Hand-over note: swing-arm table lamp

I'm back from a home-lighting chain that wants a swing-arm table lamp for desks, pianos and bedsides. It should look like a traditional brass candlestick with a shade, and stay bright under bare hands. They expect to take 20,000 a year.

What they need:
- The light can be put anywhere from 50 to 180 mm from the column's centre, all the way round, and the cord must never wind up. One height is enough.
- At full reach, 0.5 to 4 N of hand push moves the light, and it stays where it is left. Reckon on ten moves a day for ten years.
- At full reach on a level table, a 4 N push anywhere below the shade must not tip it. It must also stand on an 8 degree slope.
- A 20 N push against the end of travel does no harm, nor does picking the lamp up by its outer end.
- At most 500 mm tall, 175 mm across the base with the cord entry, and 3.5 kg.
- It takes an E26 bulb of size A19 (60 mm across, 108 mm long), up to 60 W at 120 V, with at least 50 mm between glass and shade.
- The supply is flat two-wire cord, 5.6 by 2.9 mm, with a polarised plug. The cord stays out of sight from base to bulb, and its entry holds a 156 N pull. The lamp is to meet UL 153.
- It can be rewired.

Works cost should be 40 dollars or less, bulb included.

The maker is a brass lamp factory. Assembly and wiring are done by hand at the bench, and the shop has no practical way to roll a taper from sheet.

## Design

**How heavy the base has to be**

The light, shade and their fittings come to about 0.35 kg. At 204 mm reach that is 0.7 N m, and with the arms about 0.8 N m. The worst level push is 4 N outward just under the shade, 278 mm up: another 1.1 N m. The foot's edge is 72.5 mm from the axis, so the lamp must weigh at least 1.9 / 0.0725 = 26 N.

The finished lamp has 3.1 kg, of which 1.9 kg is a grey iron weight under the base cover. A concrete block of the same volume would save about 1.3 kg, but then 18 N × 0.0725 m = 1.3 N m is left, and the push tips the lamp.

The weight's rim is 13 mm thick. With 8 mm the lamp would have 2.9 kg, and a push slanted downward on the candle sleeve would tip it at about 4.1 N, or at 3.9 N with a casting 5% light.

The weight stands on a rubber ring. At a friction of 0.6 the ring resists 30 N × 0.6 × 67 mm = 1.2 N m of turning, well above what the post needs to swing.

**Covering the whole ring of positions**

A single 180 mm arm puts the light only on a circle. A light that slides along it would need an open slot, with the cord in sight. Two equal arms of 102 mm between pivots reach 204 mm when straight and fold inward.

The cord rules out endless turning, so both pivots need stops. At 180 mm the lower arm points acos(180/204) = 28 degrees to one side of the light. The post may therefore have a dead sector of up to 28 degrees either side of the rear, because the elbow can bend the other way. At 50 mm the elbow stands 152 degrees from straight. Stops at 162 degrees either way, 324 in all, satisfy both, and the light comes in to 32 mm.

**Pivots that stay where they are left**

Both axes are upright, so on a level table gravity turns neither. Friction only has to feel right and last. A plain nut on a washer would lose its grip with the first few hundredths of wear, so each pivot has a nested wave spring.

- **Post.** A hollow 12 mm steel stem runs in 16.5 mm of reamed bore in a brass collar and continues down the column. The spring presses with 100 N. With greased faces at a friction of 0.15, the torque is 2 × 100 N × 7.5 mm × 0.15 = 0.23 N m, or 1.1 N at the light. The spring holds the hub's face shut to 100 N × 8.8 mm = 0.88 N m, above the arms' 0.8.
- **Elbow.** The upper hub turns on a hollow shoulder screw, with a hard stainless washer between the brass faces. The shoulder's length sets the spring to 60 N, so nobody has to adjust it. With the same friction that gives 60 N × (6.9 + 5.7) mm × 0.15 = 0.11 N m, or 1.1 N at the light.

**Stops that don't twist the column**

A 20 N push at full reach puts 4.1 N m on the post's stop. A pin in the collar would send that through the clamped joint on the baluster's neck, which holds only about 1 kN × 12 mm × 0.15 = 1.8 N m. Instead the stem carries a 3 mm steel plate on a square, in a well under the weight. The plate's finger meets a peg cast on the weight at 25.9 mm radius, with about 170 N.

The elbow has a 2 mm hardened pin at 6.6 mm radius, running in an arc groove. At 2.0 N m it carries 310 N, or 98 MPa in shear.

**One pipe clamps the column**

A threaded pipe screws home into the collar. Over it go two baluster shells, the trumpet, the base cover and the weight, and one nut pulls them together with about 1 kN. Finished surfaces see no heat, and the nut is hidden.

The baluster is 59 mm across. Turned from brass, it would start as 60 mm of 60 mm bar, about 1.4 kg. The cost aim rules that out, so it is two hollow zinc die castings, parted at the bulge and brass plated.

**A hidden way for the cord**

The cord measures 6.3 mm corner to corner, so every passage beyond the entry bushing is at least 6.5 mm. The arms are 10 mm brass tube with a 7 mm bore. Threaded tube ends would thin the wall and could unscrew against a stop, so the ends are silver brazed into plain sockets. The upper arm steps up 7 mm on the way. Screwed caps on the hubs, elbow and end block let the wirer lead the cord round each corner, and open again for rewiring.

**Candle and shade**

The end block carries a neck, a drip dish and a 32 mm plastic sleeve round a bought candle socket. The shade tapers from 280 to 144 mm. Its nearest point is 65 mm from the glass. Since the shop can't roll a taper, the liner is vacuum formed polystyrene, and a flat-cut cloth is wrapped and glued round it. Two sprung wire loops grip the bulb, which saves a harp and its saddle.

**Making 20,000 a year**

- **Pressings** (cover, trumpet, dish): 0.8 mm cartridge brass, with rounded corners and no undercuts; holes are pierced after drawing.
- **Turned parts** (collar, hubs, elbow body, end block, neck, caps): free-cutting brass bar. Bearing bores and faces are cut in one chucking.
- **Weight**: sand cast without a core, so every hollow opens downward.
- **Steel and stainless parts**: the stem is ground, the elbow screw turned and broached, and the stop plate and thrust washer blanked in one stroke.
- **Finish**: visible brass is polished and lacquered after brazing.

Pipe, nuts, shim rings, lock washer, springs, dowel, socket and its insulator, bulb, cord set, cord switch, bushings and binding tape are bought.

**Order of assembly**

1. Braze the stem, post hub, lower arm and elbow body in one jig, and the swivel hub, upper arm and end block in another. Polish and lacquer.
2. Screw the pipe into the collar, stack the column and tighten the nut.
3. Lower the stem through. From below, add shim ring, spring, stop plate and locknut; set the swing torque and secure the nut with thread locker.
4. Join the elbow with its washer, spring and screw.
5. Fit nipple, neck, dish and socket. Knot the cord behind its bushing, feed it through and connect it.
6. Fit insulator, sleeve, caps, bottom disc and foot ring, then bulb and shade.

**Check against the brief**

- Positions from 50 to 180 mm, all round: met, 32 to 204 mm, but only 194 mm straight to the rear. The stops at both pivots keep the cord from winding up. Some places need the elbow bent the other way.
- Push of 0.5 to 4 N at full reach, and staying put: about 1.1 N by calculation; to be tested, since friction is assumed. Close to the column the post's lever is short and it feels stiffer.
- Ten years of moves: to be tested, for the cord's twisting too. The elbow's spring can't be reset, and 0.1 mm of wear takes about a quarter of its force. About 0.2 mm would bring the push down to 0.5 N; if the test wears it further, the elbow needs a spring with more travel. The post can be reset from below, once the glued bottom disc is peeled off.
- 4 N push below the shade: met by calculation. A level push tips the lamp at about 5.0 N, and one slanted downward on the candle sleeve at about 4.6 N. With a casting 5% light, the latter falls to 4.4 N.
- 8 degree slope: met by calculation. The centre of mass is 27 mm out and an estimated 69 mm up, so it falls 37 mm out, inside 72.5.
- 20 N on the stops: to be tested; the loads are worked out above.
- Picked up by the outer end: 27 N × 195 mm / 75 mm³ = 70 MPa in the lower arm, and 27 N × 102 mm / 28.4 mm³ = 97 MPa in the elbow screw's thread relief, to which its tightening adds; that torque has still to be set. To be tested, because brazing softens the tube's ends, and annealed brass can yield at little more than 70 MPa. If the tube bends, it needs a larger outside diameter, and larger sockets to suit, because the cord needs the bore.
- Size and mass: met, 450 mm tall, 157 mm across with the cord bushing, 3.1 kg.
- Bulb and 50 mm clearance: met, 65 mm. The liner's temperature with a 60 W filament bulb, estimated at 55 °C, is to be tested.
- Hidden cord and rewiring: the cord is out of sight from base to bulb. Rewiring isn't proven: 6.5 mm leaves little room for feeding, so a cord must first be drawn round every corner of a trial lamp. A new cord also means peeling off the bottom disc and gluing on another.
- Supply: met, a bought SPT-1 18/2 cord, 5.6 by 2.9 mm, with a polarised 1-15P plug.
- 156 N cord pull: to be tested on the first bushings, in the 0.8 mm cover.
- UL 153: to be tested.
- Bright finish: lacquer over brass and plating; its wear is to be tested.
- 40 dollars: not costed; parts, bulb and bench time have to be priced before release. The zinc baluster, coreless weight, clip-on shade and bought fittings serve it.

design.py (build123d, millimetres) builds the pieces and their assembly, and ends with product, the parts list, where each made piece names the folder of its shop programs. Its other words: bodies: what moves as one, the first standing still; joins: how the copies of a body hold; joints: a tree, each at 0 in the pose drawn; holds_by: the pair that keeps a setting, or hand, or load; stops: copies that meet at the end of a range; cables: drawn only; order: each copy with the way it comes from, and how far; show: about six seconds of the product at work; in_place: wound, tied or threaded where it sits; yearly: how many are made in a year; spec: the ratings, loads, sizes and flows of such a product. Part 1 of 2:

FILE: design.py
"""Swing-arm table lamp: weighted base, two friction swivels, candle socket and clip-on shade."""
import math

from build123d import *


# Outlines of round pieces are lists of corners: (radius, height) or (radius, height, fillet).
UP = (Align.CENTER, Align.CENTER, Align.MIN)
DOWN = (Align.CENTER, Align.CENTER, Align.MAX)

# Lamp threads: 1/8 IP (1/8-27 NPSM) on stem, nipple and socket; 3/8 IP (3/8-18 NPSM) on the centre pipe
IP_D, IP_PITCH, IP_DRILL, NIPPLE_L, NIPPLE_BORE, NUT_AF, NUT_T = 10, 25.4 / 27, 9.1, 30, 7.5, 14, 3
PIPE_D, PIPE_PITCH, PIPE_DRILL, PIPE_CLEAR, PIPE_BORE, PIPE_L, PIPE_IN = 17, 25.4 / 18, 15.5, 17.5, 13, 106, 12
PIPE_NUT_AF, PIPE_NUT_T, LOCK_D, LOCK_T = 22, 3.2, 26, 1  # the pipe's nut is tightened to 3.5 N m, a pull of 1 kN
PASSAGE, END_BUSH_RIM, END_BUSH_L = 6.5, 1.2, 6  # the cord's least passage; nylon bushes in the ends of stem and nipple

# Base cover and its trumpet
SHEET = 0.8
BASE_R, BASE_EDGE, BASE_H, TRUMPET_R, TRUMPET_H = 76, 2, 37.5, 49.5, 42.5
COVER = [(0, BASE_H), (57, BASE_H, 3.5), (59, 29.5, 6), (BASE_R, 26.5, 2.5), (BASE_R, BASE_EDGE)]
TRUMPET = [(0, TRUMPET_H), (13.8, TRUMPET_H, 2.4), (24.5, 8.5, 35), (TRUMPET_R, 3, 2.4), (TRUMPET_R, 0)]
TRUMPET_HOLE = 21
CORD_Z, BUSH_HOLE, BUSH_FLATS = 9, 9.5, 8.7  # cut-out of the strain relief bushing for SPT-1 cord, size 2P-4

# Weight, bottom disc and rubber foot ring
PAD_D, PAD_T, FOOT_BORE = 145, 1, 125
WEIGHT_R, WEIGHT_Z, WEIGHT_TOP, HOLLOW_Z, RIM_TOP, WELL_R, PARTING_Z = 73, 2 * PAD_T, BASE_H - SHEET, 18.5, 25, 47, 23.5
WEIGHT = [(0, WEIGHT_TOP), (54, WEIGHT_TOP, 2), (55, RIM_TOP, 3), (WEIGHT_R - 0.1, RIM_TOP, 1.2), (WEIGHT_R, PARTING_Z),
          (PAD_D / 2 - 0.1, WEIGHT_Z, 1), (59, WEIGHT_Z, 1), (58, HOLLOW_Z, 3), (WELL_R, HOLLOW_Z, 2), (WELL_R - 2, PARTING_Z, 3), (0, PARTING_Z)]
NOTCH_W, NOTCH_H, NOTCH_DRAFT = 20, 16, 5
DECK_D, DECK_Z = 36, 30  # spot face for the pipe's nut
PEG_D, PEG_DRAFT = 8, 0.2  # the post's stop
PEG = [(0, HOLLOW_Z), (PEG_D / 2 - PEG_DRAFT, HOLLOW_Z, 0.5), (PEG_D / 2 + PEG_DRAFT / 2, PARTING_Z, 2), (PEG_D, PARTING_Z), (0, PARTING_Z + 1)]

# Baluster: two shells that meet at the bulge, z = 0, so that it is hollow
SHELL_H, BULGE_R, BORE_R, LIP_R, LIP_H = 30, 29.5, 11, 26.5, 1.5
SHELL_OUT = [(BULGE_R, 0), (BULGE_R - 0.04, 2, 1.4), (26.4, 3.9, 0.5), (25.6, 5.6, 1), (23, 6.8, 0.5), (22.2, 8.8, 1), (19.6, 10, 0.5), (19, 11.4, 1), (13.5, 17, 10), (13.2, SHELL_H)]
SHELL_IN = [(24.5, 3, 1), (11.4, 15.5, 10)]
FOOT_T, FOOT_SPIGOT, SHELL_PLAY = 2, 1.5, 0.2
BULGE_Z = BASE_H + TRUMPET_H + SHELL_H

# Swivels: greased, and held by nested wave springs, which are drawn free, so that they reach into what they press
HUB_D, HUB_H, ELBOW_H, BLOCK_H, EDGE = 18, 18.5, 18, 19, 0.2
HUB_ARM, ELBOW_ARM, BLOCK_ARM = 11, 10, 9.2  # from the bearing or top face to the arm's axis
SWING = 324  # between the stops
SPRING_T, SPRING_FITTED = 0.8, 1.4  # four turns of 0.2
POST_SPRING, ELBOW_SPRING = (18, 12.2, 2), (12.6, 10, 1.8)  # outside, bore and free height: 100 N and 60 N as fitted

# Post: the hub's steel stem runs in the collar and goes on down the pipe; under the weight its square turns a plate, whose finger meets the peg.
# A nut, held by thread locker, sets the spring from below
STEM_D, STEM_PLAY, STEM_BORE, STEM_IN, BUSH_SEAT = 12, 0.05, 7, 5, NIPPLE_BORE - 0.1
STEM_THREAD, STEM_RELIEF, SQUARE, SQUARE_L, TAKE_UP = 8, 1.5, 10.2, 4, 0.8
SHIM_D, NUT_WASHER_D, POST_WASHER_T, SHIM_T = 18, 16, 0.5, 1  # shim rings DIN 988 under the hub, the pipe and the plate
PLATE_R, PLATE_T, PLATE_PLAY, FINGER_W, FINGER_L = 12, 3, 0.1, 8, 30
PLATE_CORNER, FINGER_ROOT, FINGER_TIP, SQUARE_CORNER = 4, 3, 1.5, 2
COLLAR_R, COLLAR_H, COLLAR_BEAD, COLLAR_SPIGOT = 15.5, 6.5, 2, 22
COLLAR_TAP, COLLAR_RELIEF, COLLAR_RELIEF_D = PIPE_IN - 2.2, 4.5, PIPE_D + 0.4  # the tap runs out in a relief, so that the pipe seats on the floor
COLLAR_TOP = [(COLLAR_R, 0, COLLAR_BEAD), (COLLAR_R, 4.5, COLLAR_BEAD), (10.5, 5.3, 1), (9.3, COLLAR_H)]
COLLAR_STEM = [(BORE_R - SHELL_PLAY - 0.5, -COLLAR_SPIGOT), (BORE_R - SHELL_PLAY, 0.5 - COLLAR_SPIGOT), (BORE_R - SHELL_PLAY, 0)]

CAVITY_D, BEARING_D, FLANGE_T, THRUST_T = 13, 10, 5, 0.3
SCREW_D, SCREW_PITCH, SCREW_DRILL, SCREW_L, SCREW_RELIEF = 9, 0.75, 8.3, 6.5, 1.3
SHANK_D, SHANK_L, HEAD_D, HEAD_T = BEARING_D - 0.04, THRUST_T + FLANGE_T + SPRING_FITTED, 12.6, 1.2
KEY_AF, KEY_DEEP, MOUTH_D, TIP_MOUTH = 7, 4, 9, 0.4
PIN_D, PIN_L, PIN_IN, PIN_R, GROOVE_W, GROOVE_H = 2, 6, 3.7, 6.6, 2.2, 2.6  # the longest pin of ISO 8734 clears the groove's floor
GROOVE_ARC = SWING - math.degrees((GROOVE_W - PIN_D) / PIN_R)

# Caps: screwed in after wiring. Their threads, M10 and M13.5 x 0.5
CAP_T, CAP_PITCH, CAP_L, CAP_RELIEF, SLOT_L, SLOT_W, SLOT_H = 0.8, 0.5, 3.5, 1.3, 8, 1.5, 1.2
CAP_D, HUB_CAP_D = 10, CAVITY_D + CAP_PITCH
CAP_DRILL = CAP_D - CAP_PITCH
NIPPLE_IN = 5.5  # as deep as the cord's way allows

# Arms: each end is seated on the floor of a plain socket and silver brazed, in a jig that holds the axes parallel
ARM, ARM_D, ARM_WALL = 102, 10, 1.5
ARM_END, BRAZE_GAP = 5.3, 0.05  # from the pivot to the socket's floor; round the tube
OFFSET, OFFSET_FROM, OFFSET_TO, OFFSET_R = 7, 44, 70, 30
ELBOW_ANGLE = -80

# Candle
NECK_H, NECK_BORE = 17, 10.3
NECK = [(11.5, 0, 1.4), (11.5, 3, 1.4), (9.5, 3.4, 0.6), (9.3, 5, 0.8), (6.2, 7.8, 2.5), (10.4, 11.5, 1.5), (10.4, 13.5, 1.5), (9, 14.9, 1), (10.5, 16.3, 0.5), (10.5, NECK_H)]
DISH_R, DISH_H = 29, 5.5
DISH = [(0, SHEET), (17.5, SHEET, 1.6), (20.5, DISH_H, 2.4), (DISH_R, DISH_H - 0.5, 3.8), (DISH_R, 0)]
SLEEVE_D, SLEEVE_WALL = 32, 0.8
SOCKET_H, SOCKET_D, SOCKET_BODY, SOCKET_DEEP, BRACKET_FOOT, TERMINAL_Z = 100, 29, 44, 22, 4, 63  # E26 candle socket
INSULATOR_H, INSULATOR_BORE = NUT_T + SOCKET_H, SOCKET_D - 0.08  # a tight push fit over the terminals
SLEEVE_H = INSULATOR_H - 6  # ends clear of the bulb's heat
BULB_R, BULB_SCREW, E26_PITCH, BULB_TIP, BULB_CAP, BULB_NECK, BULB_SEAM, BULB_WIDE, BULB_WALL = 30, 26.2, 3.63, 6, 23, 29, 62, 78, 1.2  # A19 bulb with E26 cap

# Shade: z = 0 at the liner's lower edge
SHADE_Z, SHADE_H, SHADE_R, SHADE_TOP_R = 281, 167, 140, 72
LINER_T, CLOTH_T, RING_WIRE = 0.3, 0.3, 3
BINDING_W, BINDING_IN, RING_IN = 6.5, 1, 0.5
SEAM_AT, SEAM_LAP = -50, 6  # degrees
SLOPE = math.atan((SHADE_R - SHADE_TOP_R) / SHADE_H)
SLANT = SHADE_H / math.cos(SLOPE)
CLIP_WIRE, CLIP_LOOP, CLIP_BEND, CLIP_GAP, CLIP_OPEN, CLIP_LEAN, CLIP_GRIP = 2, 18, 5, 12, 50, 15, 0.2

# Cord: flat SPT-1 18/2, with a switch in its live wire and a polarised NEMA 1-15P plug
CORE_D = 2.7
BUSH_HEAD, BUSH_HEAD_T, BUSH_TAIL, BUSH_NECK = 12.5, 5.4, 8, 1.2  # a knot in the cord bears on the bushing's tail
SWITCH_L, SWITCH_W, SWITCH_H, SWITCH_END, SWITCH_ENTRY, SWITCH_CLAMP = 60, 23, 18, 12, (6.4, 3.4), 9
ROCKER_L, ROCKER_W, ROCKER_TILT, ROCKER_Z = 16, 9, 8, 14.8
PLUG_W, PLUG_T, PLUG_L, PLUG_RELIEF, PLUG_TAIL = 23, 14, 20, 15, 75
BLADE_PITCH, LIVE_W, NEUTRAL_W, BLADE_T, BLADE_L = 12.7, 6.35, 7.94, 1.52, 16.7
CORD_ANGLE, SWITCH_Y, PLUG_Y = 8, 135, 280  # the 2.4 m cord is drawn short

# Heights and places
COLLAR_Z = BULGE_Z + SHELL_H
POST_Z = COLLAR_Z + COLLAR_H + POST_WASHER_T
PIPE_Z = COLLAR_Z - COLLAR_SPIGOT + PIPE_IN - PIPE_L
PLATE_Z = PIPE_Z - SHIM_T - SPRING_FITTED - PLATE_T
STEM_Z = PLATE_Z + TAKE_UP - STEM_THREAD
STEM_L = POST_Z + STEM_IN - STEM_Z
PEG_R = (PEG_D + FINGER_W) / 2 / math.sin(math.radians(180 - SWING / 2))
LOWER_Z = POST_Z + HUB_ARM
ELBOW_Z = LOWER_Z + ELBOW_ARM
HUB_Z = ELBOW_Z + THRUST_T
UPPER_Z = HUB_Z + HUB_ARM
NECK_Z = UPPER_Z + OFFSET + BLOCK_ARM
DISH_Z = NECK_Z + NECK_H
SLEEVE_Z = DISH_Z + SHEET
SOCKET_Z = SLEEVE_Z + NUT_T
BULB_Z = SOCKET_Z + SOCKET_H - SOCKET_DEEP
ELBOW = Location((ARM, 0, 0), ELBOW_ANGLE)
HEAD = ELBOW * Pos(ARM, 0, 0)
REAR = Rot(Z=CORD_ANGLE)
FRONT = CORD_ANGLE - 90  # the middle of the post's swing, opposite the cord


def section(corners):
    """The half section of a round piece."""
    with BuildSketch(Plane.XZ) as sketch:
        with BuildLine():
            FilletPolyline([c[:2] for c in corners], radius=[c[2] if c[2:] else 0 for c in corners], close=True)
        make_face()
    return sketch.sketch


def sheet_section(corners):
    """The half section of a pressing, from the outline of its upper face."""
    with BuildSketch(Plane.XZ) as sketch:
        with BuildLine():
            FilletPolyline([c[:2] for c in corners], radius=[c[2] for c in corners[1:-1]])
            offset(amount=SHEET, side=Side.RIGHT)
        make_face()
    return sketch.sketch


def tube(outside, bore, length):
    with BuildPart() as part:
        with BuildSketch():
            Circle(outside / 2)
            Circle(bore / 2, mode=Mode.SUBTRACT)
        extrude(amount=length)
    return part.part


def make_base_cover():
    with BuildPart() as cover:
        revolve(sheet_section(COVER), Axis.Z)
        Hole(PIPE_CLEAR / 2)
        with BuildSketch(Plane.XZ):
            with Locations((0, CORD_Z)):
                Circle(BUSH_HOLE / 2)
                Rectangle(BUSH_HOLE, BUSH_FLATS, mode=Mode.INTERSECT)
        extrude(amount=-BASE_R, mode=Mode.SUBTRACT)
    return cover.part


def make_trumpet():
    with BuildPart() as trumpet:
        revolve(sheet_section(TRUMPET), Axis.Z)
        Hole(TRUMPET_HOLE / 2)
    return trumpet.part


def make_weight(drilled=True):
    with BuildPart() as weight:
        revolve(section(WEIGHT), Axis.Z)
        with BuildSketch(Plane.XZ):  # the cord and its bushing pass through this notch
            with Locations((0, WEIGHT_Z)):
                notch = Trapezoid(NOTCH_W, NOTCH_H, 90 - NOTCH_DRAFT, align=(Align.CENTER, Align.MIN))
            fillet(notch.vertices().group_by(Axis.Y)[-1], 3)
        extrude(amount=-BASE_R, mode=Mode.SUBTRACT)
        revolve(Pos(Y=-PEG_R) * section(PEG), Axis((0, -PEG_R, 0), (0, 0, 1)))
        if drilled:
            Hole(PIPE_CLEAR / 2)
            Cylinder(DECK_D / 2, DECK_Z, align=UP, mode=Mode.SUBTRACT)
    return weight.part


def make_bottom_disc():
    with BuildPart() as disc:
        Cylinder(PAD_D / 2, PAD_T, align=UP)
    return disc.part


def make_foot_ring():
    return tube(PAD_D, FOOT_BORE, PAD_T)


# The lower shell has a lip at the bulge and a foot that enters the trumpet; the upper one takes the lip and the collar.
LOWER_SHELL = [*SHELL_OUT, (TRUMPET_HOLE / 2 - SHELL_PLAY, SHELL_H), (TRUMPET_HOLE / 2 - 2 * SHELL_PLAY, SHELL_H + FOOT_SPIGOT), (PIPE_CLEAR / 2, SHELL_H + FOOT_SPIGOT), (PIPE_CLEAR / 2 + 0.2, SHELL_H - FOOT_T),
               (BORE_R, SHELL_H - FOOT_T, 1), *SHELL_IN[::-1], (LIP_R - 1.7, -LIP_H), (LIP_R - 2 * SHELL_PLAY, -LIP_H), (LIP_R - SHELL_PLAY, 0)]
UPPER_SHELL = [*SHELL_OUT, (BORE_R, SHELL_H), *SHELL_IN[:0:-1], (SHELL_IN[0][0] + 0.5, LIP_H + 0.3), (LIP_R - SHELL_PLAY, LIP_H + 0.3), (LIP_R, 0)]


def make_lower_baluster():
    with BuildPart() as shell:
        revolve(section(LOWER_SHELL), Axis.Z)
    return shell.part


def make_upper_baluster():
    with BuildPart() as shell:
        revolve(section(UPPER_SHELL), Axis.Z)
    return shell.part


def make_collar():
    """The post's bearing: tapped from below for the pipe, which is screwed home on the hole's floor, and reamed for the stem."""
    with BuildPart() as collar:
        revolve(section([(0, -COLLAR_SPIGOT), *COLLAR_STEM, *COLLAR_TOP, (0, COLLAR_H)]), Axis.Z)
        Hole(STEM_D / 2)
        with Locations((0, 0, -COLLAR_SPIGOT)):
            Cylinder(PIPE_D / 2, PIPE_IN, align=UP, mode=Mode.SUBTRACT)
        with Locations((0, 0, PIPE_IN - COLLAR_SPIGOT)):
            Cylinder(COLLAR_RELIEF_D / 2, COLLAR_RELIEF, align=DOWN, mode=Mode.SUBTRACT)
    return collar.part


def threaded_end(diameter, pitch, length, relief):
    """Outline of a thread from its chamfered tip at z = -length, through its relief, to the shoulder at z = 0."""
    r, root = diameter / 2, diameter / 2 - round(0.65 * pitch, 1)
    return [(root, -length), (r, r - root - length), (r, -relief), (root, -relief), (root, 0)]


STEM_END = (IP_D, IP_PITCH, STEM_THREAD, STEM_RELIEF)
STEM_TOP = STEM_L - STEM_THREAD


def make_stem():
    """z = 0 at the shoulder between the thread and the square."""
    r = (STEM_D - STEM_PLAY) / 2
    with BuildPart() as stem:
        revolve(section([(0, -STEM_THREAD), *threaded_end(*STEM_END), (r, 0), (r, STEM_TOP), (0, STEM_TOP)]), Axis.Z)
        with Locations((0, 0, STEM_TOP)):
            CounterSinkHole(STEM_BORE / 2, MOUTH_D / 2, counter_sink_angle=90)
        with Locations((0, 0, -STEM_THREAD)):  # seat of the end bush
            Cylinder(BUSH_SEAT / 2, END_BUSH_L + 1, align=UP, mode=Mode.SUBTRACT)
        with BuildSketch():
            Circle(STEM_D)
            Rectangle(SQUARE, SQUARE, mode=Mode.SUBTRACT)
        extrude(amount=SQUARE_L, mode=Mode.SUBTRACT)
    return stem.part


def make_stop_plate():
    with BuildPart() as plate:
        with BuildSketch():
            RectangleRounded(2 * PLATE_R, 2 * PLATE_R, PLATE_CORNER)
            Rectangle(FINGER_L, FINGER_W, align=(Align.MAX, Align.CENTER))
            fillet([v for v in vertices() if math.isclose(v.X, -PLATE_R) and abs(v.Y) < 0.6 * FINGER_W], FINGER_ROOT)
            fillet(vertices().group_by(Axis.X)[0], FINGER_TIP)
            RectangleRounded(SQUARE + PLATE_PLAY, SQUARE + PLATE_PLAY, SQUARE_CORNER, mode=Mode.SUBTRACT)
        extrude(amount=PLATE_T)
    return plate.part


def tap_depth(pitch, length):
    return round(length + 1.6 * pitch, 1)


CAP_TAP, ELBOW_TAP, BLOCK_TAP = tap_depth(CAP_PITCH, CAP_L), tap_depth(SCREW_PITCH, SCREW_L), tap_depth(IP_PITCH, NIPPLE_IN)


def cup(height, bore, floor, arm, cap=CAP_D):
    """The body of the hubs, the elbow and the end block: one bore up to the floor, above it a room that is tapped for a cap, and an arm's socket toward +x."""
    with BuildPart() as body:
        Cylinder(HUB_D / 2, height, align=UP)
        chamfer(body.edges().filter_by(GeomType.CIRCLE), EDGE)
        Cylinder(bore / 2, floor, align=UP, mode=Mode.SUBTRACT)
        with Locations((0, 0, height)):
            CounterBoreHole((cap - CAP_PITCH) / 2, cap / 2, CAP_TAP, height - floor)
        for x, r in ((ARM_END, ARM_D / 2 + BRAZE_GAP), (0, ARM_D / 2 - ARM_WALL)):
            with BuildSketch(Plane.YZ.offset(x)):
                with Locations((0, arm)):
                    Circle(r)
            extrude(amount=HUB_D, mode=Mode.SUBTRACT)
    return body.part


def make_post_hub():
    return cup(HUB_H, STEM_D, STEM_IN, HUB_ARM)


def make_swivel_hub():
    with BuildPart() as hub:
        add(cup(HUB_H, BEARING_D, FLANGE_T, HUB_ARM, HUB_CAP_D))
        with Locations((-PIN_R, 0)):
            Cylinder(PIN_D / 2, PIN_IN, align=UP, mode=Mode.SUBTRACT)
    return hub.part


def make_elbow_body():
    with BuildLine() as track:
        CenterArc((0, 0), PIN_R, -GROOVE_ARC / 2, GROOVE_ARC)
    with BuildPart() as body:
        add(cup(ELBOW_H, SCREW_D, ELBOW_TAP, ELBOW_ARM))
        with BuildSketch():  # the stop pin runs in this groove
            SlotArc(track.edge(), GROOVE_W)
        extrude(amount=GROOVE_H, mode=Mode.SUBTRACT)
    return body.part


def make_end_block():
    return cup(BLOCK_H, IP_D, BLOCK_TAP, BLOCK_ARM)


THRUST_D, THRUST_PLAY = HUB_D - 2 * EDGE, 0.1


def make_thrust_washer():
    """Steel between the elbow's brass faces; the stop pin takes it round with the hub."""
    with BuildPart() as washer:
        add(tube(THRUST_D, BEARING_D + THRUST_PLAY, THRUST_T))
        with BuildSketch():
            SlotCenterPoint((-PIN_R / 2, 0), (-PIN_R, 0), PIN_D + THRUST_PLAY)
        extrude(amount=THRUST_T, mode=Mode.SUBTRACT)
    return washer.part


SCREW_END, SCREW_TOP = (SCREW_D, SCREW_PITCH, SCREW_L, SCREW_RELIEF), SHANK_L + HEAD_T
SCREW_SHANK = [(SHANK_D / 2, 0), (SHANK_D / 2, SHANK_L), (HEAD_D / 2, SHANK_L), (HEAD_D / 2, SCREW_TOP)]


def make_elbow_screw():
    """z = 0 at the shoulder. The cord runs through the hexagon socket, and bends over flared mouths."""
    with BuildPart() as screw:
        revolve(section([(PASSAGE / 2 + TIP_MOUTH, -SCREW_L), *threaded_end(*SCREW_END), *SCREW_SHANK, (MOUTH_D / 2, SCREW_TOP),
                         (PASSAGE / 2, SCREW_TOP - (MOUTH_D - PASSAGE) / 2), (PASSAGE / 2, TIP_MOUTH - SCREW_L)]), Axis.Z)
        with BuildSketch(Plane.XY.offset(SCREW_TOP)):
            RegularPolygon(KEY_AF / 2, 6, major_radius=False)
        extrude(amount=-KEY_DEEP, mode=Mode.SUBTRACT)
    return screw.part


CAP_END = (CAP_PITCH, CAP_L, CAP_RELIEF)
CAP_RIM = [(HUB_D / 2 - EDGE, 0), (HUB_D / 2 - EDGE, CAP_T - EDGE), (HUB_D / 2 - 2 * EDGE, CAP_T)]


def slotted_cap(diameter):
    with BuildPart() as cap:
        revolve(section([(0, -CAP_L), *threaded_end(diameter, *CAP_END), *CAP_RIM, (0, CAP_T)]), Axis.Z)
        with BuildSketch(Plane.XY.offset(CAP_T)):
            SlotOverall(SLOT_L, SLOT_W)
        extrude(amount=-SLOT_H, mode=Mode.SUBTRACT)
    return cap.part


def make_cap():
    return slotted_cap(CAP_D)


def make_hub_cap():
    return slotted_cap(HUB_CAP_D)


def lower_arm_path():
    with BuildLine() as path:
        Line((ARM_END, 0), (ARM - ARM_END, 0))
    return path.wire()


def upper_arm_path():
    with BuildLine(Plane.XZ) as path:
        FilletPolyline((ARM_END, 0), (OFFSET_FROM, 0), (OFFSET_TO, OFFSET), (ARM - ARM_END, OFFSET), radius=OFFSET_R)
    return path.wire()


def bent(path, d, wall=None):
    """Wire or tube along a path."""
    with BuildPart() as part:
        with BuildSketch(Plane(path @ 0, z_dir=path % 0)):
            Circle(d / 2)
            if wall:
                Circle(d / 2 - wall, mode=Mode.SUBTRACT)
        sweep(path=path)
    return part.part

def make_lower_arm():
    return bent(lower_arm_path(), ARM_D, ARM_WALL)

def make_upper_arm():
    with BuildPart() as arm:
        add(bent(upper_arm_path(), ARM_D, ARM_WALL))
        Hole(HUB_CAP_D / 2)  # notched clear of the hub's bore, so that screw, cap and cord pass
    return arm.part


def make_neck():
    with BuildPart() as neck:
        revolve(section([(0, 0), *NECK, (0, NECK_H)]), Axis.Z)
        Hole(NECK_BORE / 2)
    return neck.part


def make_drip_dish():
    with BuildPart() as dish:
        revolve(sheet_section(DISH), Axis.Z)
        Hole(NECK_BORE / 2)
    return dish.part


def make_candle_sleeve():
    return tube(SLEEVE_D, SLEEVE_D - 2 * SLEEVE_WALL, SLEEVE_H)


def on_shade(up, out):
    """Radius and height of the place that lies up the slant from the lower edge, and out from the liner's inside."""
    return SHADE_R - up * math.sin(SLOPE) + out * math.cos(SLOPE), up * math.cos(SLOPE) + out * math.sin(SLOPE)


def layer(start, end, out, thick):
    return section([on_shade(start, out), on_shade(start, out + thick), on_shade(end, out + thick), on_shade(end, out)])


def make_shade_liner():
    with BuildPart() as liner:  # vacuum formed in one, with no lap
        revolve(layer(0, SLANT, 0, LINER_T), Axis.Z)
    return liner.part


def make_shade_cloth():
    """A flat sector, wrapped round the liner; a tab at one end is doubled under, and glued over the other end."""
    with BuildPart() as cloth:
        revolve(layer(0, SLANT, LINER_T, CLOTH_T), Axis.Z)
        revolve(layer(BINDING_W, SLANT - BINDING_W, LINER_T + CLOTH_T, 2 * CLOTH_T), Axis.Z, SEAM_LAP)
    return cloth.part


def binding(edge, way):
    """Tape that lies on the cloth and is rolled round the edge and its ring; way points from the edge into the panel."""
    face, back = LINER_T + CLOTH_T, -RING_WIRE
    with BuildPart() as tape:
        with BuildSketch(Plane.XZ):
            with BuildLine():
                for t in (0, CLOTH_T):
                    Line(on_shade(edge + way * BINDING_W, face + t), on_shade(edge, face + t))
                    ThreePointArc(on_shade(edge, face + t), on_shade(edge - way * ((face - back) / 2 + t), (face + back) / 2), on_shade(edge, back - t))
                    Line(on_shade(edge, back - t), on_shade(edge + way * BINDING_IN, back - t))
                Line(on_shade(edge + way * BINDING_W, face), on_shade(edge + way * BINDING_W, face + CLOTH_T))
                Line(on_shade(edge + way * BINDING_IN, back), on_shade(edge + way * BINDING_IN, back - CLOTH_T))
            make_face()
        revolve(axis=Axis.Z)
    return tape.part


def make_bottom_binding():
    return binding(0, 1)


def make_top_binding():
    return binding(SLANT, -1)


BOTTOM_RING_R, BOTTOM_RING_Z = on_shade(RING_IN, -RING_WIRE / 2)
TOP_RING_R, TOP_RING_Z = on_shade(SLANT - RING_IN, -RING_WIRE / 2)


def make_bottom_ring():
    with BuildPart() as ring:
        Torus(BOTTOM_RING_R, RING_WIRE / 2)
    return ring.part


def make_top_ring():
    with BuildPart() as ring:
        Torus(TOP_RING_R, RING_WIRE / 2)
    return ring.part


def clip_path():
    """One of two wires: a loop that cups the bulb, two legs, and two spokes that cross under the top ring. The origin is the bulb's centre."""
    lean = math.radians(CLIP_LEAN)
    away = math.sqrt((BULB_R + CLIP_WIRE / 2 - CLIP_GRIP) ** 2 - CLIP_LOOP**2)
    normal = Vector(math.cos(lean), 0, math.sin(lean))
    loop = Plane(normal * away, (0, 1, 0), normal)
    top = SHADE_Z + TOP_RING_Z - (RING_WIRE + CLIP_WIRE) / 2 - BULB_Z - BULB_WIDE
    leg = (top - loop.origin.Z) / math.cos(lean)
    tip = Vector(TOP_RING_R + CLIP_WIRE / 2, 0, top).rotate(Axis.Z, 45)
    with BuildLine() as path:
        sides = []
        for side in (-1, 1):
            start = Vector(CLIP_LOOP, 0).rotate(Axis.Z, 90 - side * CLIP_OPEN)
            waist = Vector(side * CLIP_GAP / 2, start.Y + (abs(start.X) - CLIP_GAP / 2) * math.tan(math.radians(CLIP_OPEN)))
            corners = [loop.from_local_coords(p) for p in (start, waist, (waist.X, leg))]
            FilletPolyline(*corners, (tip.X, side * tip.Y, top), radius=CLIP_BEND)
            sides.append(corners[0])
        ThreePointArc(sides[0], loop.from_local_coords((0, -CLIP_LOOP)), sides[1])
    return path.wire()


def make_bulb_clip():
    return bent(clip_path(), CLIP_WIRE)


# Bought parts


def make_lamp_pipe(outside, bore, length):
    with BuildPart() as pipe:
        add(tube(outside, bore, length))
        chamfer(pipe.edges().filter_by(GeomType.CIRCLE), 0.4)
    return pipe.part


def make_locknut(thread, across, thickness):
    with BuildPart() as nut:
        with BuildSketch():
            RegularPolygon(across / 2, 6, major_radius=False)
            Circle(thread / 2, mode=Mode.SUBTRACT)
        extrude(amount=thickness)
    return nut.part


def make_wave_spring(outside, bore, free):
    """Three waves; the nested turns are drawn as one."""
    wave, turns = (free - SPRING_T) / 2, [math.radians(a) for a in range(0, 360, 10)]
    edges = [Edge.make_spline([(r * math.cos(a), r * math.sin(a), wave + wave * math.cos(3 * a)) for a in turns], periodic=True) for r in (bore / 2, outside / 2)]
    with BuildPart() as spring:
        extrude(Face.make_surface_from_curves(*edges), amount=SPRING_T, dir=(0, 0, 1))
    return spring.part


def make_stop_pin():
    with BuildPart() as pin:
        Cylinder(PIN_D / 2, PIN_L, align=UP)
        chamfer(pin.edges().filter_by(GeomType.CIRCLE), 0.15)
    return pin.part


def make_end_bush():
    with BuildPart() as bush:
        revolve(section([(PASSAGE / 2, -END_BUSH_L), (NIPPLE_BORE / 2, -END_BUSH_L), (NIPPLE_BORE / 2, 0), (IP_D / 2, 0), (IP_D / 2, END_BUSH_RIM, 0.4), (PASSAGE / 2, END_BUSH_RIM, 1)]), Axis.Z)
    return bush.part


def make_socket_bracket():
    """The hickey: a tapped foot and two legs, with room for the cord's knot between them."""
    height = SOCKET_H - SOCKET_BODY
    with BuildPart() as bracket:
        Box(22, 14, height, align=UP)
        with Locations((0, 0, BRACKET_FOOT)):
            Box(19, 14, height - BRACKET_FOOT - 1.5, align=UP, mode=Mode.SUBTRACT)
        Cylinder(IP_D / 2, BRACKET_FOOT, align=UP, mode=Mode.SUBTRACT)
    return bracket.part


def make_socket_body():
    with BuildPart() as body:
        with Locations((0, 0, SOCKET_H)):
            Cylinder(SOCKET_D / 2, SOCKET_BODY, align=DOWN)
            Cylinder(BULB_SCREW / 2 + 0.4, SOCKET_DEEP + 1, align=DOWN, mode=Mode.SUBTRACT)
        with Locations((0, 0, SOCKET_H - SOCKET_BODY)):
            with GridLocations(0, SOCKET_D, 1, 2):  # a recess for each terminal
                Box(12, 12, SOCKET_BODY - SOCKET_DEEP - 1, align=UP, mode=Mode.SUBTRACT)
    return body.part


def terminal(side):
    """A strip with its binding screw, in a recess of the socket."""
    with BuildPart() as part:
        with Locations((0, side * (SOCKET_D / 2 - 5.6), TERMINAL_Z - 4)):
            Box(8, 0.8, SOCKET_H - SOCKET_DEEP - TERMINAL_Z + 3, align=UP)
        with Locations(Location((0, side * (SOCKET_D / 2 - 5.2), TERMINAL_Z), (-90 * side, 0, 0))):
            Cylinder(3.5, 3, align=UP)
    return part.part


def make_socket_shell():
    with BuildPart() as shell:
        with Locations((0, 0, SOCKET_H - SOCKET_DEEP - 1)):
            Cylinder(BULB_SCREW / 2 + 0.4, SOCKET_DEEP - 2, align=UP)
            Box(11, 2 * BULB_SCREW, 4, align=(Align.CENTER, Align.MIN, Align.MIN), mode=Mode.SUBTRACT)
            Cylinder(7, 1, align=UP, mode=Mode.SUBTRACT)
        with Locations((0, 0, SOCKET_H - SOCKET_DEEP - 0.5)):
            Cylinder(BULB_SCREW / 2, SOCKET_DEEP, align=UP, mode=Mode.SUBTRACT)
        add(terminal(-1))
    return shell.part


def make_socket_contact():
    with BuildPart() as contact:
        with Locations((0, 0, SOCKET_H - SOCKET_DEEP - 1)):
            Cylinder(3.5, 1, align=UP)
            Box(6, SOCKET_D / 2 - 5.2, 0.5, align=(Align.CENTER, Align.MIN, Align.MIN))
        add(terminal(1))
    return contact.part


def make_bulb():
    r, drop = BULB_SCREW / 2, BULB_WIDE - BULB_SEAM
    rim = math.sqrt(BULB_R**2 - drop**2)
    with BuildPart() as hollow:
        with Locations((0, 0, BULB_WIDE)):
            Sphere(BULB_R - BULB_WALL)
        split(bisect_by=Plane.XY.offset(BULB_SEAM))
    with BuildPart() as bulb:
        with BuildSketch(Plane.XZ):
            with BuildLine():  # housing, globe, then centre contact and screw cap
                housing = Spline((BULB_NECK / 2, BULB_CAP), (rim, BULB_SEAM), tangents=((0.1, 1), (drop / rim, 1)))
                globe = ThreePointArc(housing @ 1, (BULB_R, BULB_WIDE), (0, BULB_WIDE + BULB_R))
                Polyline(globe @ 1, (0, 0), (4, 0), (r, BULB_TIP), (r, BULB_CAP), housing @ 0)
            make_face()
        revolve(axis=Axis.Z)
        add(hollow.part, mode=Mode.SUBTRACT)
    return bulb.part


def make_cord_bushing():
    with BuildPart() as bushing:
        revolve(section([(0, 0), (BUSH_HOLE / 2 - 0.1, 0), (BUSH_HOLE / 2 - 0.1, -BUSH_NECK), (BUSH_HOLE / 2 + 0.5, -BUSH_NECK), (BUSH_HOLE / 2 - 0.9, -BUSH_TAIL), (0, -BUSH_TAIL)]), Axis.Z)
        Box(BUSH_HEAD, BUSH_FLATS - 0.2, 2 * BUSH_TAIL, mode=Mode.INTERSECT)
        with BuildSketch():
            Circle(BUSH_HEAD / 2)
            Rectangle(BUSH_HEAD, BUSH_FLATS + 2.4, mode=Mode.INTERSECT)
        extrude(amount=BUSH_HEAD_T)
        fillet(bushing.faces().sort_by(Axis.Z)[-1].edges(), 0.8)
        with BuildSketch():
            SlotOverall(2 * CORE_D, CORE_D)
        extrude(amount=BUSH_TAIL, both=True, mode=Mode.SUBTRACT)
    return bushing.part


def switch_shell():
    with BuildPart() as shell:
        with BuildSketch():
            Rectangle(0.5 * SWITCH_L, SWITCH_W)
            Rectangle(SWITCH_L, SWITCH_END)
            make_hull()
            fillet([v for v in vertices() if abs(v.X) < 0.4 * SWITCH_L], 0.2 * SWITCH_L)
        extrude(amount=SWITCH_H)
        with BuildSketch(Plane.XZ):
            with Locations((0, SWITCH_H / 2)):
                Rectangle(0.6 * SWITCH_L, SWITCH_H)
                Rectangle(SWITCH_L, SWITCH_END)
            make_hull()
        extrude(amount=SWITCH_W, both=True, mode=Mode.INTERSECT)
        fillet(shell.edges(), 2.5)
        for side in (-1, 1):
            with BuildSketch(Plane((side * SWITCH_L / 2, 0, SWITCH_H / 2), (0, 1, 0), (-side, 0, 0))):
                SlotOverall(*SWITCH_ENTRY)
            extrude(amount=SWITCH_CLAMP, mode=Mode.SUBTRACT)
    return shell.part


def make_switch_base():
    with BuildPart() as base:
        add(switch_shell())
        split(bisect_by=Plane.XY.offset(SWITCH_H / 2), keep=Keep.BOTTOM)
        with GridLocations(0.46 * SWITCH_L, 0, 2, 1):  # sunk screws that hold the cover
            Cylinder(2.8, 4, mode=Mode.SUBTRACT)
            Box(4, 0.8, 6, mode=Mode.SUBTRACT)
    return base.part


def make_switch_cover():
    with BuildPart() as cover:
        add(switch_shell())
        split(bisect_by=Plane.XY.offset(SWITCH_H / 2))
        with Locations((0, 0, SWITCH_H)):
            Box(ROCKER_L + 0.5, ROCKER_W + 0.4, SWITCH_H - 1, mode=Mode.SUBTRACT)
        with Locations(Location((0, 0, ROCKER_Z), (90, 0, 0))):
            Cylinder(1.05, ROCKER_W + 2.4, mode=Mode.SUBTRACT)
    return cover.part


def make_switch_rocker():
    r = ROCKER_L / 2
    with BuildPart() as rocker:
        with BuildSketch(Plane.XZ):
            with Locations(Location((0, ROCKER_Z), ROCKER_TILT)):
                Circle(r)
                Polygon((-r, -1.5), (r, -1.5), (r, 0.58 * r), (0, 0.46 * r), (-r, 0.58 * r), align=None, mode=Mode.INTERSECT)
        extrude(amount=ROCKER_W / 2, both=True)
        with Locations(Location((0, 0, ROCKER_Z), (90, 0, 0))):
            Cylinder(1, ROCKER_W + 2)
    return rocker.part


def make_plug_body():
    wide, thick = 2 * CORE_D, CORE_D
    with BuildPart() as body:
        for z, w, t in ((0, PLUG_W, PLUG_T), (5, PLUG_W, PLUG_T), (PLUG_L, wide + 7, thick + 5)):
            with BuildSketch(Plane.XY.offset(z)):
                RectangleRounded(w, t, 0.3 * t)
        loft(ruled=True)
        for k in range(5):  # ribs of the bend relief
            with BuildSketch(Plane.XY.offset(PLUG_L + (k + 0.4) * PLUG_RELIEF / 5)):
                SlotOverall(wide + 5 - 0.6 * k, thick + 4.4 - 0.5 * k)
            extrude(amount=PLUG_RELIEF / 5 * 0.6)
        for more, end in ((2, PLUG_L + PLUG_RELIEF), (0, PLUG_TAIL)):
            with BuildSketch(Plane.XY.offset(PLUG_L)):
                SlotOverall(wide + more, thick + more)
            extrude(amount=end - PLUG_L)
    return body.part


def make_plug_blades():
    with BuildPart() as blades:
        for x, wide in ((-BLADE_PITCH / 2, NEUTRAL_W), (BLADE_PITCH / 2, LIVE_W)):
            with BuildSketch(Plane.YZ.offset(x)):
                Rectangle(wide, BLADE_L, align=(Align.CENTER, Align.MAX))
                with Locations((0, -11.7)):
                    Circle(1.6, mode=Mode.SUBTRACT)
            extrude(amount=BLADE_T / 2, both=True)
        chamfer(blades.faces().group_by(Axis.Z)[0].edges(), 0.5)
    return blades.part


if __name__ == "__main__":
    bush, cap, nut, clip = make_end_bush(), make_cap(), make_locknut(IP_D, NUT_AF, NUT_T), make_bulb_clip()
    flip = Rot(0, 180, 0)
    socket, bulb = HEAD * Pos(Z=SOCKET_Z), HEAD * Pos(Z=BULB_Z)
    shade = Pos(HEAD.position) * Pos(Z=SHADE_Z) * Rot(Z=SEAM_AT)
    switch, plug = REAR * Location((0, SWITCH_Y, 0), 90), REAR * Location((0, PLUG_Y, PLUG_T / 2), (90, 0, 0))
    assembly = Compound(children=[
        REAR * make_base_cover(),  # Base cover-1
        Pos(Z=BASE_H) * make_trumpet(),  # Trumpet-1
        REAR * make_weight(),  # Weight-1
        Pos(Z=PAD_T) * make_bottom_disc(),  # Bottom disc-1
        Pos() * make_foot_ring(),  # Foot ring-1
        Pos(Z=BULGE_Z) * flip * make_lower_baluster(),  # Lower baluster-1
        Pos(Z=BULGE_Z) * make_upper_baluster(),  # Upper baluster-1
        Pos(Z=COLLAR_Z) * make_collar(),  # Collar-1
        Pos(Z=PIPE_Z) * make_lamp_pipe(PIPE_D, PIPE_BORE, PIPE_L),  # Centre pipe-1
        Pos(Z=DECK_Z - LOCK_T) * tube(LOCK_D, PIPE_CLEAR, LOCK_T),  # Lock washer-1
        Pos(Z=DECK_Z - LOCK_T - PIPE_NUT_T) * make_locknut(PIPE_D, PIPE_NUT_AF, PIPE_NUT_T),  # Pipe nut-1
        Pos(Z=POST_Z - POST_WASHER_T) * tube(SHIM_D, STEM_D, POST_WASHER_T),  # Post washer-1
        Pos(Z=POST_Z) * make_post_hub(),  # Post hub-1
        Pos(Z=STEM_Z + STEM_THREAD) * make_stem(),  # Stem-1
        Pos(Z=PIPE_Z - SHIM_T) * tube(SHIM_D, STEM_D, SHIM_T),  # Shim ring-1
        Pos(Z=PLATE_Z + PLATE_T) * make_wave_spring(*POST_SPRING),  # Post spring-1
        Pos(Z=PLATE_Z) * make_stop_plate(),  # Stop plate-1
        Pos(Z=PLATE_Z - SHIM_T) * tube(NUT_WASHER_D, IP_D, SHIM_T),  # Nut washer-1
        Pos(Z=PLATE_Z - SHIM_T - NUT_T) * nut,  # Locknut-1
        Pos(Z=STEM_Z) * flip * bush,  # End bush-1
        Pos(Z=POST_Z + HUB_H) * cap,  # Cap-1
        Pos(Z=LOWER_Z) * make_lower_arm(),  # Lower arm-1
        Pos(ARM, 0, ELBOW_Z) * flip * make_elbow_body(),  # Elbow body-1
        Pos(ARM, 0, ELBOW_Z - ELBOW_H) * flip * cap,  # Cap-2
        ELBOW * Pos(Z=ELBOW_Z) * make_thrust_washer(),  # Thrust washer-1
        ELBOW * Pos(-PIN_R, 0, HUB_Z + PIN_IN - PIN_L) * make_stop_pin(),  # Stop pin-1
        ELBOW * Pos(Z=HUB_Z) * make_swivel_hub(),  # Swivel hub-1
        ELBOW * Pos(Z=HUB_Z + FLANGE_T) * make_wave_spring(*ELBOW_SPRING),  # Elbow spring-1
        Pos(ARM, 0, ELBOW_Z) * make_elbow_screw(),  # Elbow screw-1
        ELBOW * Pos(Z=HUB_Z + HUB_H) * Rot(Z=-ELBOW_ANGLE) * make_hub_cap(),  # Hub cap-1
        ELBOW * Pos(Z=UPPER_Z) * make_upper_arm(),  # Upper arm-1
        HEAD * Pos(Z=NECK_Z) * flip * make_end_block(),  # End block-1
        HEAD * Pos(Z=NECK_Z - BLOCK_H) * flip * cap,  # Cap-3
        HEAD * Pos(Z=NECK_Z - NIPPLE_IN) * make_lamp_pipe(IP_D, NIPPLE_BORE, NIPPLE_L),  # Nipple-1
        HEAD * Pos(Z=NECK_Z - NIPPLE_IN + NIPPLE_L) * bush,  # End bush-2
        HEAD * Pos(Z=NECK_Z) * make_neck(),  # Neck-1
        HEAD * Pos(Z=DISH_Z) * make_drip_dish(),  # Drip dish-1
        HEAD * Pos(Z=SLEEVE_Z) * nut,  # Locknut-2
        socket * make_socket_bracket(),  # Socket bracket-1
        socket * make_socket_body(),  # Socket body-1
        socket * make_socket_shell(),  # Socket neutral terminal-1
        socket * make_socket_contact(),  # Socket live terminal-1
        HEAD * Pos(Z=SLEEVE_Z) * tube(SOCKET_D + 1.1, INSULATOR_BORE, INSULATOR_H),  # Socket insulator-1
        HEAD * Pos(Z=SLEEVE_Z) * make_candle_sleeve(),  # Candle sleeve-1
        bulb * make_bulb(),  # Bulb-1
        *[bulb * Location((0, 0, BULB_WIDE), turn) * clip for turn in (0, 180)],  # Bulb clip
        shade * Pos(Z=TOP_RING_Z) * make_top_ring(),  # Top ring-1
        shade * Pos(Z=BOTTOM_RING_Z) * make_bottom_ring(),  # Bottom ring-1
        shade * make_shade_liner(),  # Shade liner-1
        shade * make_shade_cloth(),  # Shade cloth-1
        shade * make_top_binding(),  # Top binding-1
        shade * make_bottom_binding(),  # Bottom binding-1
        REAR * Location((0, BASE_R, CORD_Z), (-90, 0, 0)) * make_cord_bushing(),  # Cord bushing-1
        switch * make_switch_base(),  # Switch base-1
        switch * make_switch_cover(),  # Switch cover-1
        switch * make_switch_rocker(),  # Switch rocker-1
        plug * make_plug_body(),  # Plug body-1
        plug * make_plug_blades(),  # Plug blades-1
    ])


def made(name, material, finish, **more):
    return {name: {"folder": name.lower().replace(" ", "_"), "material": material, "finish": finish, **more}}


def bought(name, unit, material, finish, grams, **more):
    return {name: {"bought": unit, "material": material, "finish": finish, "grams": grams, **more}}


def thread(male, start, end, d=IP_D, pitch=IP_PITCH):
    return {"male": male, "d": d, "pitch": pitch, "from": start, "to": end}


def cap_hole(height, diameter=CAP_D):
    return thread(False, (0, 0, height), (0, 0, height - CAP_TAP), diameter, CAP_PITCH)


def shank(diameter, pitch, length, relief):
    return thread(True, (0, 0, -length), (0, 0, -relief), diameter, pitch)


def rear(x, y, z):
    return Vector(x, y, z).rotate(Axis.Z, CORD_ANGLE)


def upper(x, y, z):
    return (ELBOW * Pos(x, y, z)).position

def wires(side):
    """One wire of the flat cord, 1 the live and -1 the ribbed neutral: from plug to switch, and from there to its terminal.
    The cord lies slack in stem and arms, so that its twist spreads; the knots behind the bushing and under the socket are left off."""
    v, inward, along, clamp, y = side * CORE_D / 2, rear(0, -1, 0), (1, 0, 0), SWITCH_L / 2 - SWITCH_CLAMP, side * (SOCKET_D / 2 - 3.7)
    outside = [("base", rear(v, *at), inward) for at in ((PLUG_Y - PLUG_TAIL, PLUG_T / 2), (SWITCH_Y + SWITCH_L / 2, SWITCH_H / 2), (SWITCH_Y + clamp, SWITCH_H / 2))]
    inside = [*[("base", rear(v, *at), inward) for at in ((SWITCH_Y - clamp, SWITCH_H / 2), (BASE_R + BUSH_HEAD_T, CORD_Z), (BASE_R - BUSH_TAIL, CORD_Z), (8, STEM_Z - 7))],
              ("base", rear(v, 0, STEM_Z), ABOVE), ("lower arm", (0, v, COLLAR_Z), ABOVE), ("lower arm", (0, v, POST_Z + STEM_IN), ABOVE),
              ("lower arm", (ARM_END + 1, v, LOWER_Z), along), ("lower arm", (ARM - ARM_END - 1, v, LOWER_Z), along), ("lower arm", (ARM, v, ELBOW_Z - SCREW_L + 2), ABOVE),
              ("upper arm", upper(0, v, ELBOW_Z + SCREW_TOP - 2), ABOVE),
              *[("upper arm", upper(x, v, UPPER_Z + z), ALONG_UPPER) for x, z in ((ARM_END + 1, 0), (OFFSET_FROM - 5, 0), (OFFSET_TO + 5, OFFSET), (ARM - ARM_END - 1, OFFSET))],
              *[("upper arm", upper(ARM, across, z), ABOVE) for across, z in ((v, NECK_Z - NIPPLE_IN + 2), (v, SOCKET_Z + 15), (y, SOCKET_Z + SOCKET_H - SOCKET_BODY - 5), (y, SOCKET_Z + TERMINAL_Z - 3.5))]]
    return [{"d": CORE_D, "finish": "brown plastic", "through": run} for run in (outside, inside)]


def put(*copies, way=(0, 0, 1), travel=30):
    return {"put": copies, "from": way, "travel": travel}


ABOVE, BELOW, ALONG_UPPER = (0, 0, 1), (0, 0, -1), Vector(1, 0, 0).rotate(Axis.Z, ELBOW_ANGLE)
SOCKET_UNIT = "keyless candle socket E26, 100 mm, 1/8 IP hickey, 660 W 250 V"
SWITCH_UNIT = "in-line cord switch, 3 A 250 V / 6 A 125 V, flat cord"
PLUG_UNIT = "NEMA mains plug 1-15P, 2.4 m cord SPT-1 18/2, 7 A"  # a two-wire portable lamp to UL 153, with no earth; the outlet's breaker is its fuse
SOCKET = ["Socket bracket-1", "Socket body-1", "Socket neutral terminal-1", "Socket live terminal-1"]
SHADE = ["Top ring-1", "Bulb clip-1", "Bulb clip-2", "Shade liner-1", "Shade cloth-1", "Bottom ring-1", "Top binding-1", "Bottom binding-1"]

product = {
    "name": "Swing-arm table lamp",
    "yearly": 20000,
    "pieces": {
        **made("Base cover", "brass C260", "brass"),
        **made("Trumpet", "brass C260", "brass"),
        **made("Weight", "cast iron", "dark grey paint"),
        **made("Bottom disc", "card", "grey card"),
        **made("Foot ring", "rubber EPDM", "black rubber"),
        **made("Lower baluster", "zinc", "brass"),
        **made("Upper baluster", "zinc", "brass"),
        **made("Collar", "brass C360", "brass", threads=[thread(False, (0, 0, -COLLAR_SPIGOT), (0, 0, PIPE_IN - COLLAR_RELIEF - COLLAR_SPIGOT), PIPE_D, PIPE_PITCH)]),
        **made("Post hub", "brass C360", "brass", threads=[cap_hole(HUB_H)]),
        **made("Stem", "mild steel S235", "oiled steel", threads=[shank(*STEM_END)]),
        **made("Stop plate", "mild steel S235", "zinc steel"),
        **made("Swivel hub", "brass C360", "brass", threads=[cap_hole(HUB_H, HUB_CAP_D)]),
        **made("Elbow body", "brass C360", "brass", threads=[cap_hole(ELBOW_H), thread(False, (0, 0, 0), (0, 0, ELBOW_TAP), SCREW_D, SCREW_PITCH)]),
        **made("End block", "brass C360", "brass", threads=[cap_hole(BLOCK_H), thread(False, (0, 0, 0), (0, 0, BLOCK_TAP))]),
        **made("Elbow screw", "free-cutting steel 11SMnPb30", "zinc steel", threads=[shank(*SCREW_END)]),
        **made("Thrust washer", "stainless spring steel 301", "stainless steel"),
        **made("Cap", "brass C360", "brass", threads=[shank(CAP_D, *CAP_END)]),
        **made("Hub cap", "brass C360", "brass", threads=[shank(HUB_CAP_D, *CAP_END)]),
        **made("Lower arm", "brass C260", "brass"),
        **made("Upper arm", "brass C260", "brass"),
        **made("Neck", "brass C360", "brass"),
        **made("Drip dish", "brass C260", "brass"),
        **made("Candle sleeve", "PC V0", "#f1e7cf plastic"),
        **made("Shade liner", "PS", "white plastic"),
        **made("Shade cloth", "fabric", "#e9cd96 fabric"),
        # each ring's ends are butt welded; it is drawn endless
        **made("Top ring", "stainless steel 304", "stainless steel"),
        **made("Bottom ring", "mild steel S235", "zinc steel"),
        **made("Bulb clip", "stainless steel 304", "stainless steel", flexible=True),
        **bought("Top binding", "cotton bias binding tape 14 mm, 0.49 m from the roll", "fabric", "#7a4420 fabric", 1),
        **bought("Bottom binding", "cotton bias binding tape 14 mm, 0.91 m from the roll", "fabric", "#7a4420 fabric", 2),
        **bought("Centre pipe", f"threaded lamp pipe 3/8 IP x {PIPE_L}, zinc plated steel", "zinc steel", "zinc steel", 62, threads=[thread(True, (0, 0, 0), (0, 0, PIPE_L), PIPE_D, PIPE_PITCH)]),
        **bought("Pipe nut", "lamp locknut 3/8 IP, hexagon 22, 3.2 thick", "zinc steel", "zinc steel", 5.5, threads=[thread(False, (0, 0, 0), (0, 0, PIPE_NUT_T), PIPE_D, PIPE_PITCH)]),
        **bought("Lock washer", "toothed lock washer for 3/8 IP pipe, 17.5 x 26 x 1", "zinc steel", "zinc steel", 2),  # its teeth are left off
        **bought("Nipple", f"threaded lamp pipe 1/8 IP x {NIPPLE_L}, zinc plated steel, ends reamed", "zinc steel", "zinc steel", 6, threads=[thread(True, (0, 0, 0), (0, 0, NIPPLE_L))]),
        **bought("Locknut", "lamp locknut 1/8 IP, hexagon 14, 3 thick", "zinc steel", "zinc steel", 2.3, threads=[thread(False, (0, 0, 0), (0, 0, NUT_T))]),
        **bought("Post washer", "shim ring 12 x 18 x 0.5, steel, DIN 988", "steel", "bright steel", 0.55),
        **bought("Shim ring", "shim ring 12 x 18 x 1, steel, DIN 988", "steel", "bright steel", 1.1),
        **bought("Nut washer", "shim ring 10 x 16 x 1, steel, DIN 988", "steel", "bright steel", 0.95),
        **bought("Post spring", "nested wave spring washer 18 x 12.2, four turns of 0.2, 100 N", "spring steel", "bright steel", 0.85, flexible=True),
        **bought("Elbow spring", "nested wave spring washer 12.6 x 10, four turns of 0.2, 60 N", "spring steel", "bright steel", 0.3, flexible=True),
        **bought("Stop pin", "hardened dowel pin 2 m6 x 6, steel, ISO 8734", "hardened steel, 60 HRC", "ground steel", 0.15),
        **bought("End bush", "ribbed push-in bush for 1/8 IP pipe", "pa6", "black plastic", 0.15),
        # the socket's parts come riveted together; the rivets are left off
        **bought("Socket bracket", SOCKET_UNIT, "zinc steel", "zinc steel", 28, threads=[thread(False, (0, 0, 0), (0, 0, BRACKET_FOOT))]),
        **bought("Socket body", SOCKET_UNIT, "bakelite", "black plastic", 18),
        **bought("Socket neutral terminal", SOCKET_UNIT, "aluminium", "aluminium", 3, threads=[thread(False, (0, 0, SOCKET_H - 3), (0, 0, SOCKET_H - SOCKET_DEEP + 4), BULB_SCREW, E26_PITCH)]),
        **bought("Socket live terminal", SOCKET_UNIT, "brass", "brass", 2),
        **bought("Socket insulator", "paper insulator tube for a 100 mm candle socket", "card", "tan card", 4),
        **bought("Bulb", "lamp bulb A19 E26, LED 9 W, 800 lm, 120 V", "pc", "opal white", 38, threads=[thread(True, (0, 0, BULB_TIP), (0, 0, BULB_CAP), BULB_SCREW, E26_PITCH)]),  # cap, housing and globe as one piece
        **bought("Cord bushing", "strain relief bushing 2P-4 for SPT-1, hole 9.5 x 8.7, flat cord 5.6 x 2.9, UL 635", "pa6", "black plastic", 0.9),
        **bought("Switch base", SWITCH_UNIT, "pc", "brown plastic", 6.5),
        **bought("Switch cover", SWITCH_UNIT, "pc", "brown plastic", 4),
        **bought("Switch rocker", SWITCH_UNIT, "pc", "brown plastic", 1.4),
        **bought("Plug body", PLUG_UNIT, "pvc", "brown plastic", 8),
        **bought("Plug blades", PLUG_UNIT, "brass", "brass", 3.5),
    },
    "bodies": {
        "base": ["Base cover-1"],
        "lower arm": ["Post hub-1", "Stem-1", "Post spring-1", "Stop plate-1", "Nut washer-1", "Locknut-1", "End bush-1", "Cap-1", "Lower arm-1", "Elbow body-1", "Cap-2", "Elbow screw-1"],
        "upper arm": ["Swivel hub-1", "Thrust washer-1", "Stop pin-1", "Elbow spring-1", "Hub cap-1", "Upper arm-1", "End block-1", "Cap-3", "Nipple-1", "End bush-2", "Neck-1", "Drip dish-1", "Locknut-2",
                      *SOCKET, "Socket insulator-1", "Candle sleeve-1", "Bulb-1", *SHADE],
        "rocker": ["Switch rocker-1"],
    },
    "joins": [
        # silver brazed by torch, before polishing and lacquering
        ["Stem-1", "Post hub-1", "solder"], ["Lower arm-1", "Post hub-1", "solder"], ["Lower arm-1", "Elbow body-1", "solder"], ["Upper arm-1", "Swivel hub-1", "solder"], ["Upper arm-1", "End block-1", "solder"],
        ["End bush-1", "Stem-1", "press"], ["End bush-2", "Nipple-1", "press"],  # their ribs are left off
        # these are screwed tight, and the glue is thread locker
        ["Centre pipe-1", "Collar-1", "glue"], ["Nipple-1", "End block-1", "glue"], ["Socket bracket-1", "Nipple-1", "glue"], ["Elbow screw-1", "Elbow body-1", "glue"],
        ["Locknut-1", "Stem-1", "glue"],  # set to the swing torque, with thread locker
        # the bottom is stuck on; the bushing snaps in
        ["Bottom disc-1", "Weight-1", "glue"], ["Foot ring-1", "Bottom disc-1", "glue"], ["Cord bushing-1", "Base cover-1", "snap"],
        ["Socket insulator-1", "Socket body-1", "press"], ["Candle sleeve-1", "Drip dish-1", "rests"],
        # resistance welds where the spokes cross the ring
        ["Bulb clip-1", "Top ring-1", "weld"], ["Bulb clip-2", "Top ring-1", "weld"],
        ["Bulb clip-1", "Bulb-1", "clamp"], ["Bulb clip-2", "Bulb-1", "clamp"],
        ["Shade cloth-1", "Shade liner-1", "glue"],
        ["Top binding-1", "Shade cloth-1", "glue"], ["Top binding-1", "Top ring-1", "glue"], ["Bottom binding-1", "Shade cloth-1", "glue"], ["Bottom binding-1", "Bottom ring-1", "glue"],
    ],
    "joints": [
        {"name": "post", "type": "hinge", "on": "base", "moves": "lower arm", "at": (0, 0, POST_Z), "axis": (0, 0, 1), "range": (FRONT - SWING / 2, FRONT + SWING / 2), "holds_by": ["Post spring-1", "Shim ring-1"]},
        {"name": "elbow", "type": "hinge", "on": "lower arm", "moves": "upper arm", "at": (ARM, 0, ELBOW_Z), "axis": (0, 0, 1), "range": (-SWING / 2 - ELBOW_ANGLE, SWING / 2 - ELBOW_ANGLE), "holds_by": ["Elbow spring-1", "Elbow screw-1"]},
        {"name": "switch", "type": "hinge", "on": "base", "moves": "rocker", "at": rear(0, SWITCH_Y, ROCKER_Z), "axis": rear(-1, 0, 0), "range": (0, 2 * ROCKER_TILT), "holds_by": ["Switch rocker-1", "Switch cover-1"]},
    ],
    "stops": [
        *[{"joint": "post", "at": FRONT + side * SWING / 2, "between": ["Stop plate-1", "Weight-1"]} for side in (-1, 1)],
        *[{"joint": "elbow", "at": side * SWING / 2 - ELBOW_ANGLE, "between": ["Stop pin-1", "Elbow body-1"]} for side in (-1, 1)],
    ],
    "cables": [*wires(1), *wires(-1)],
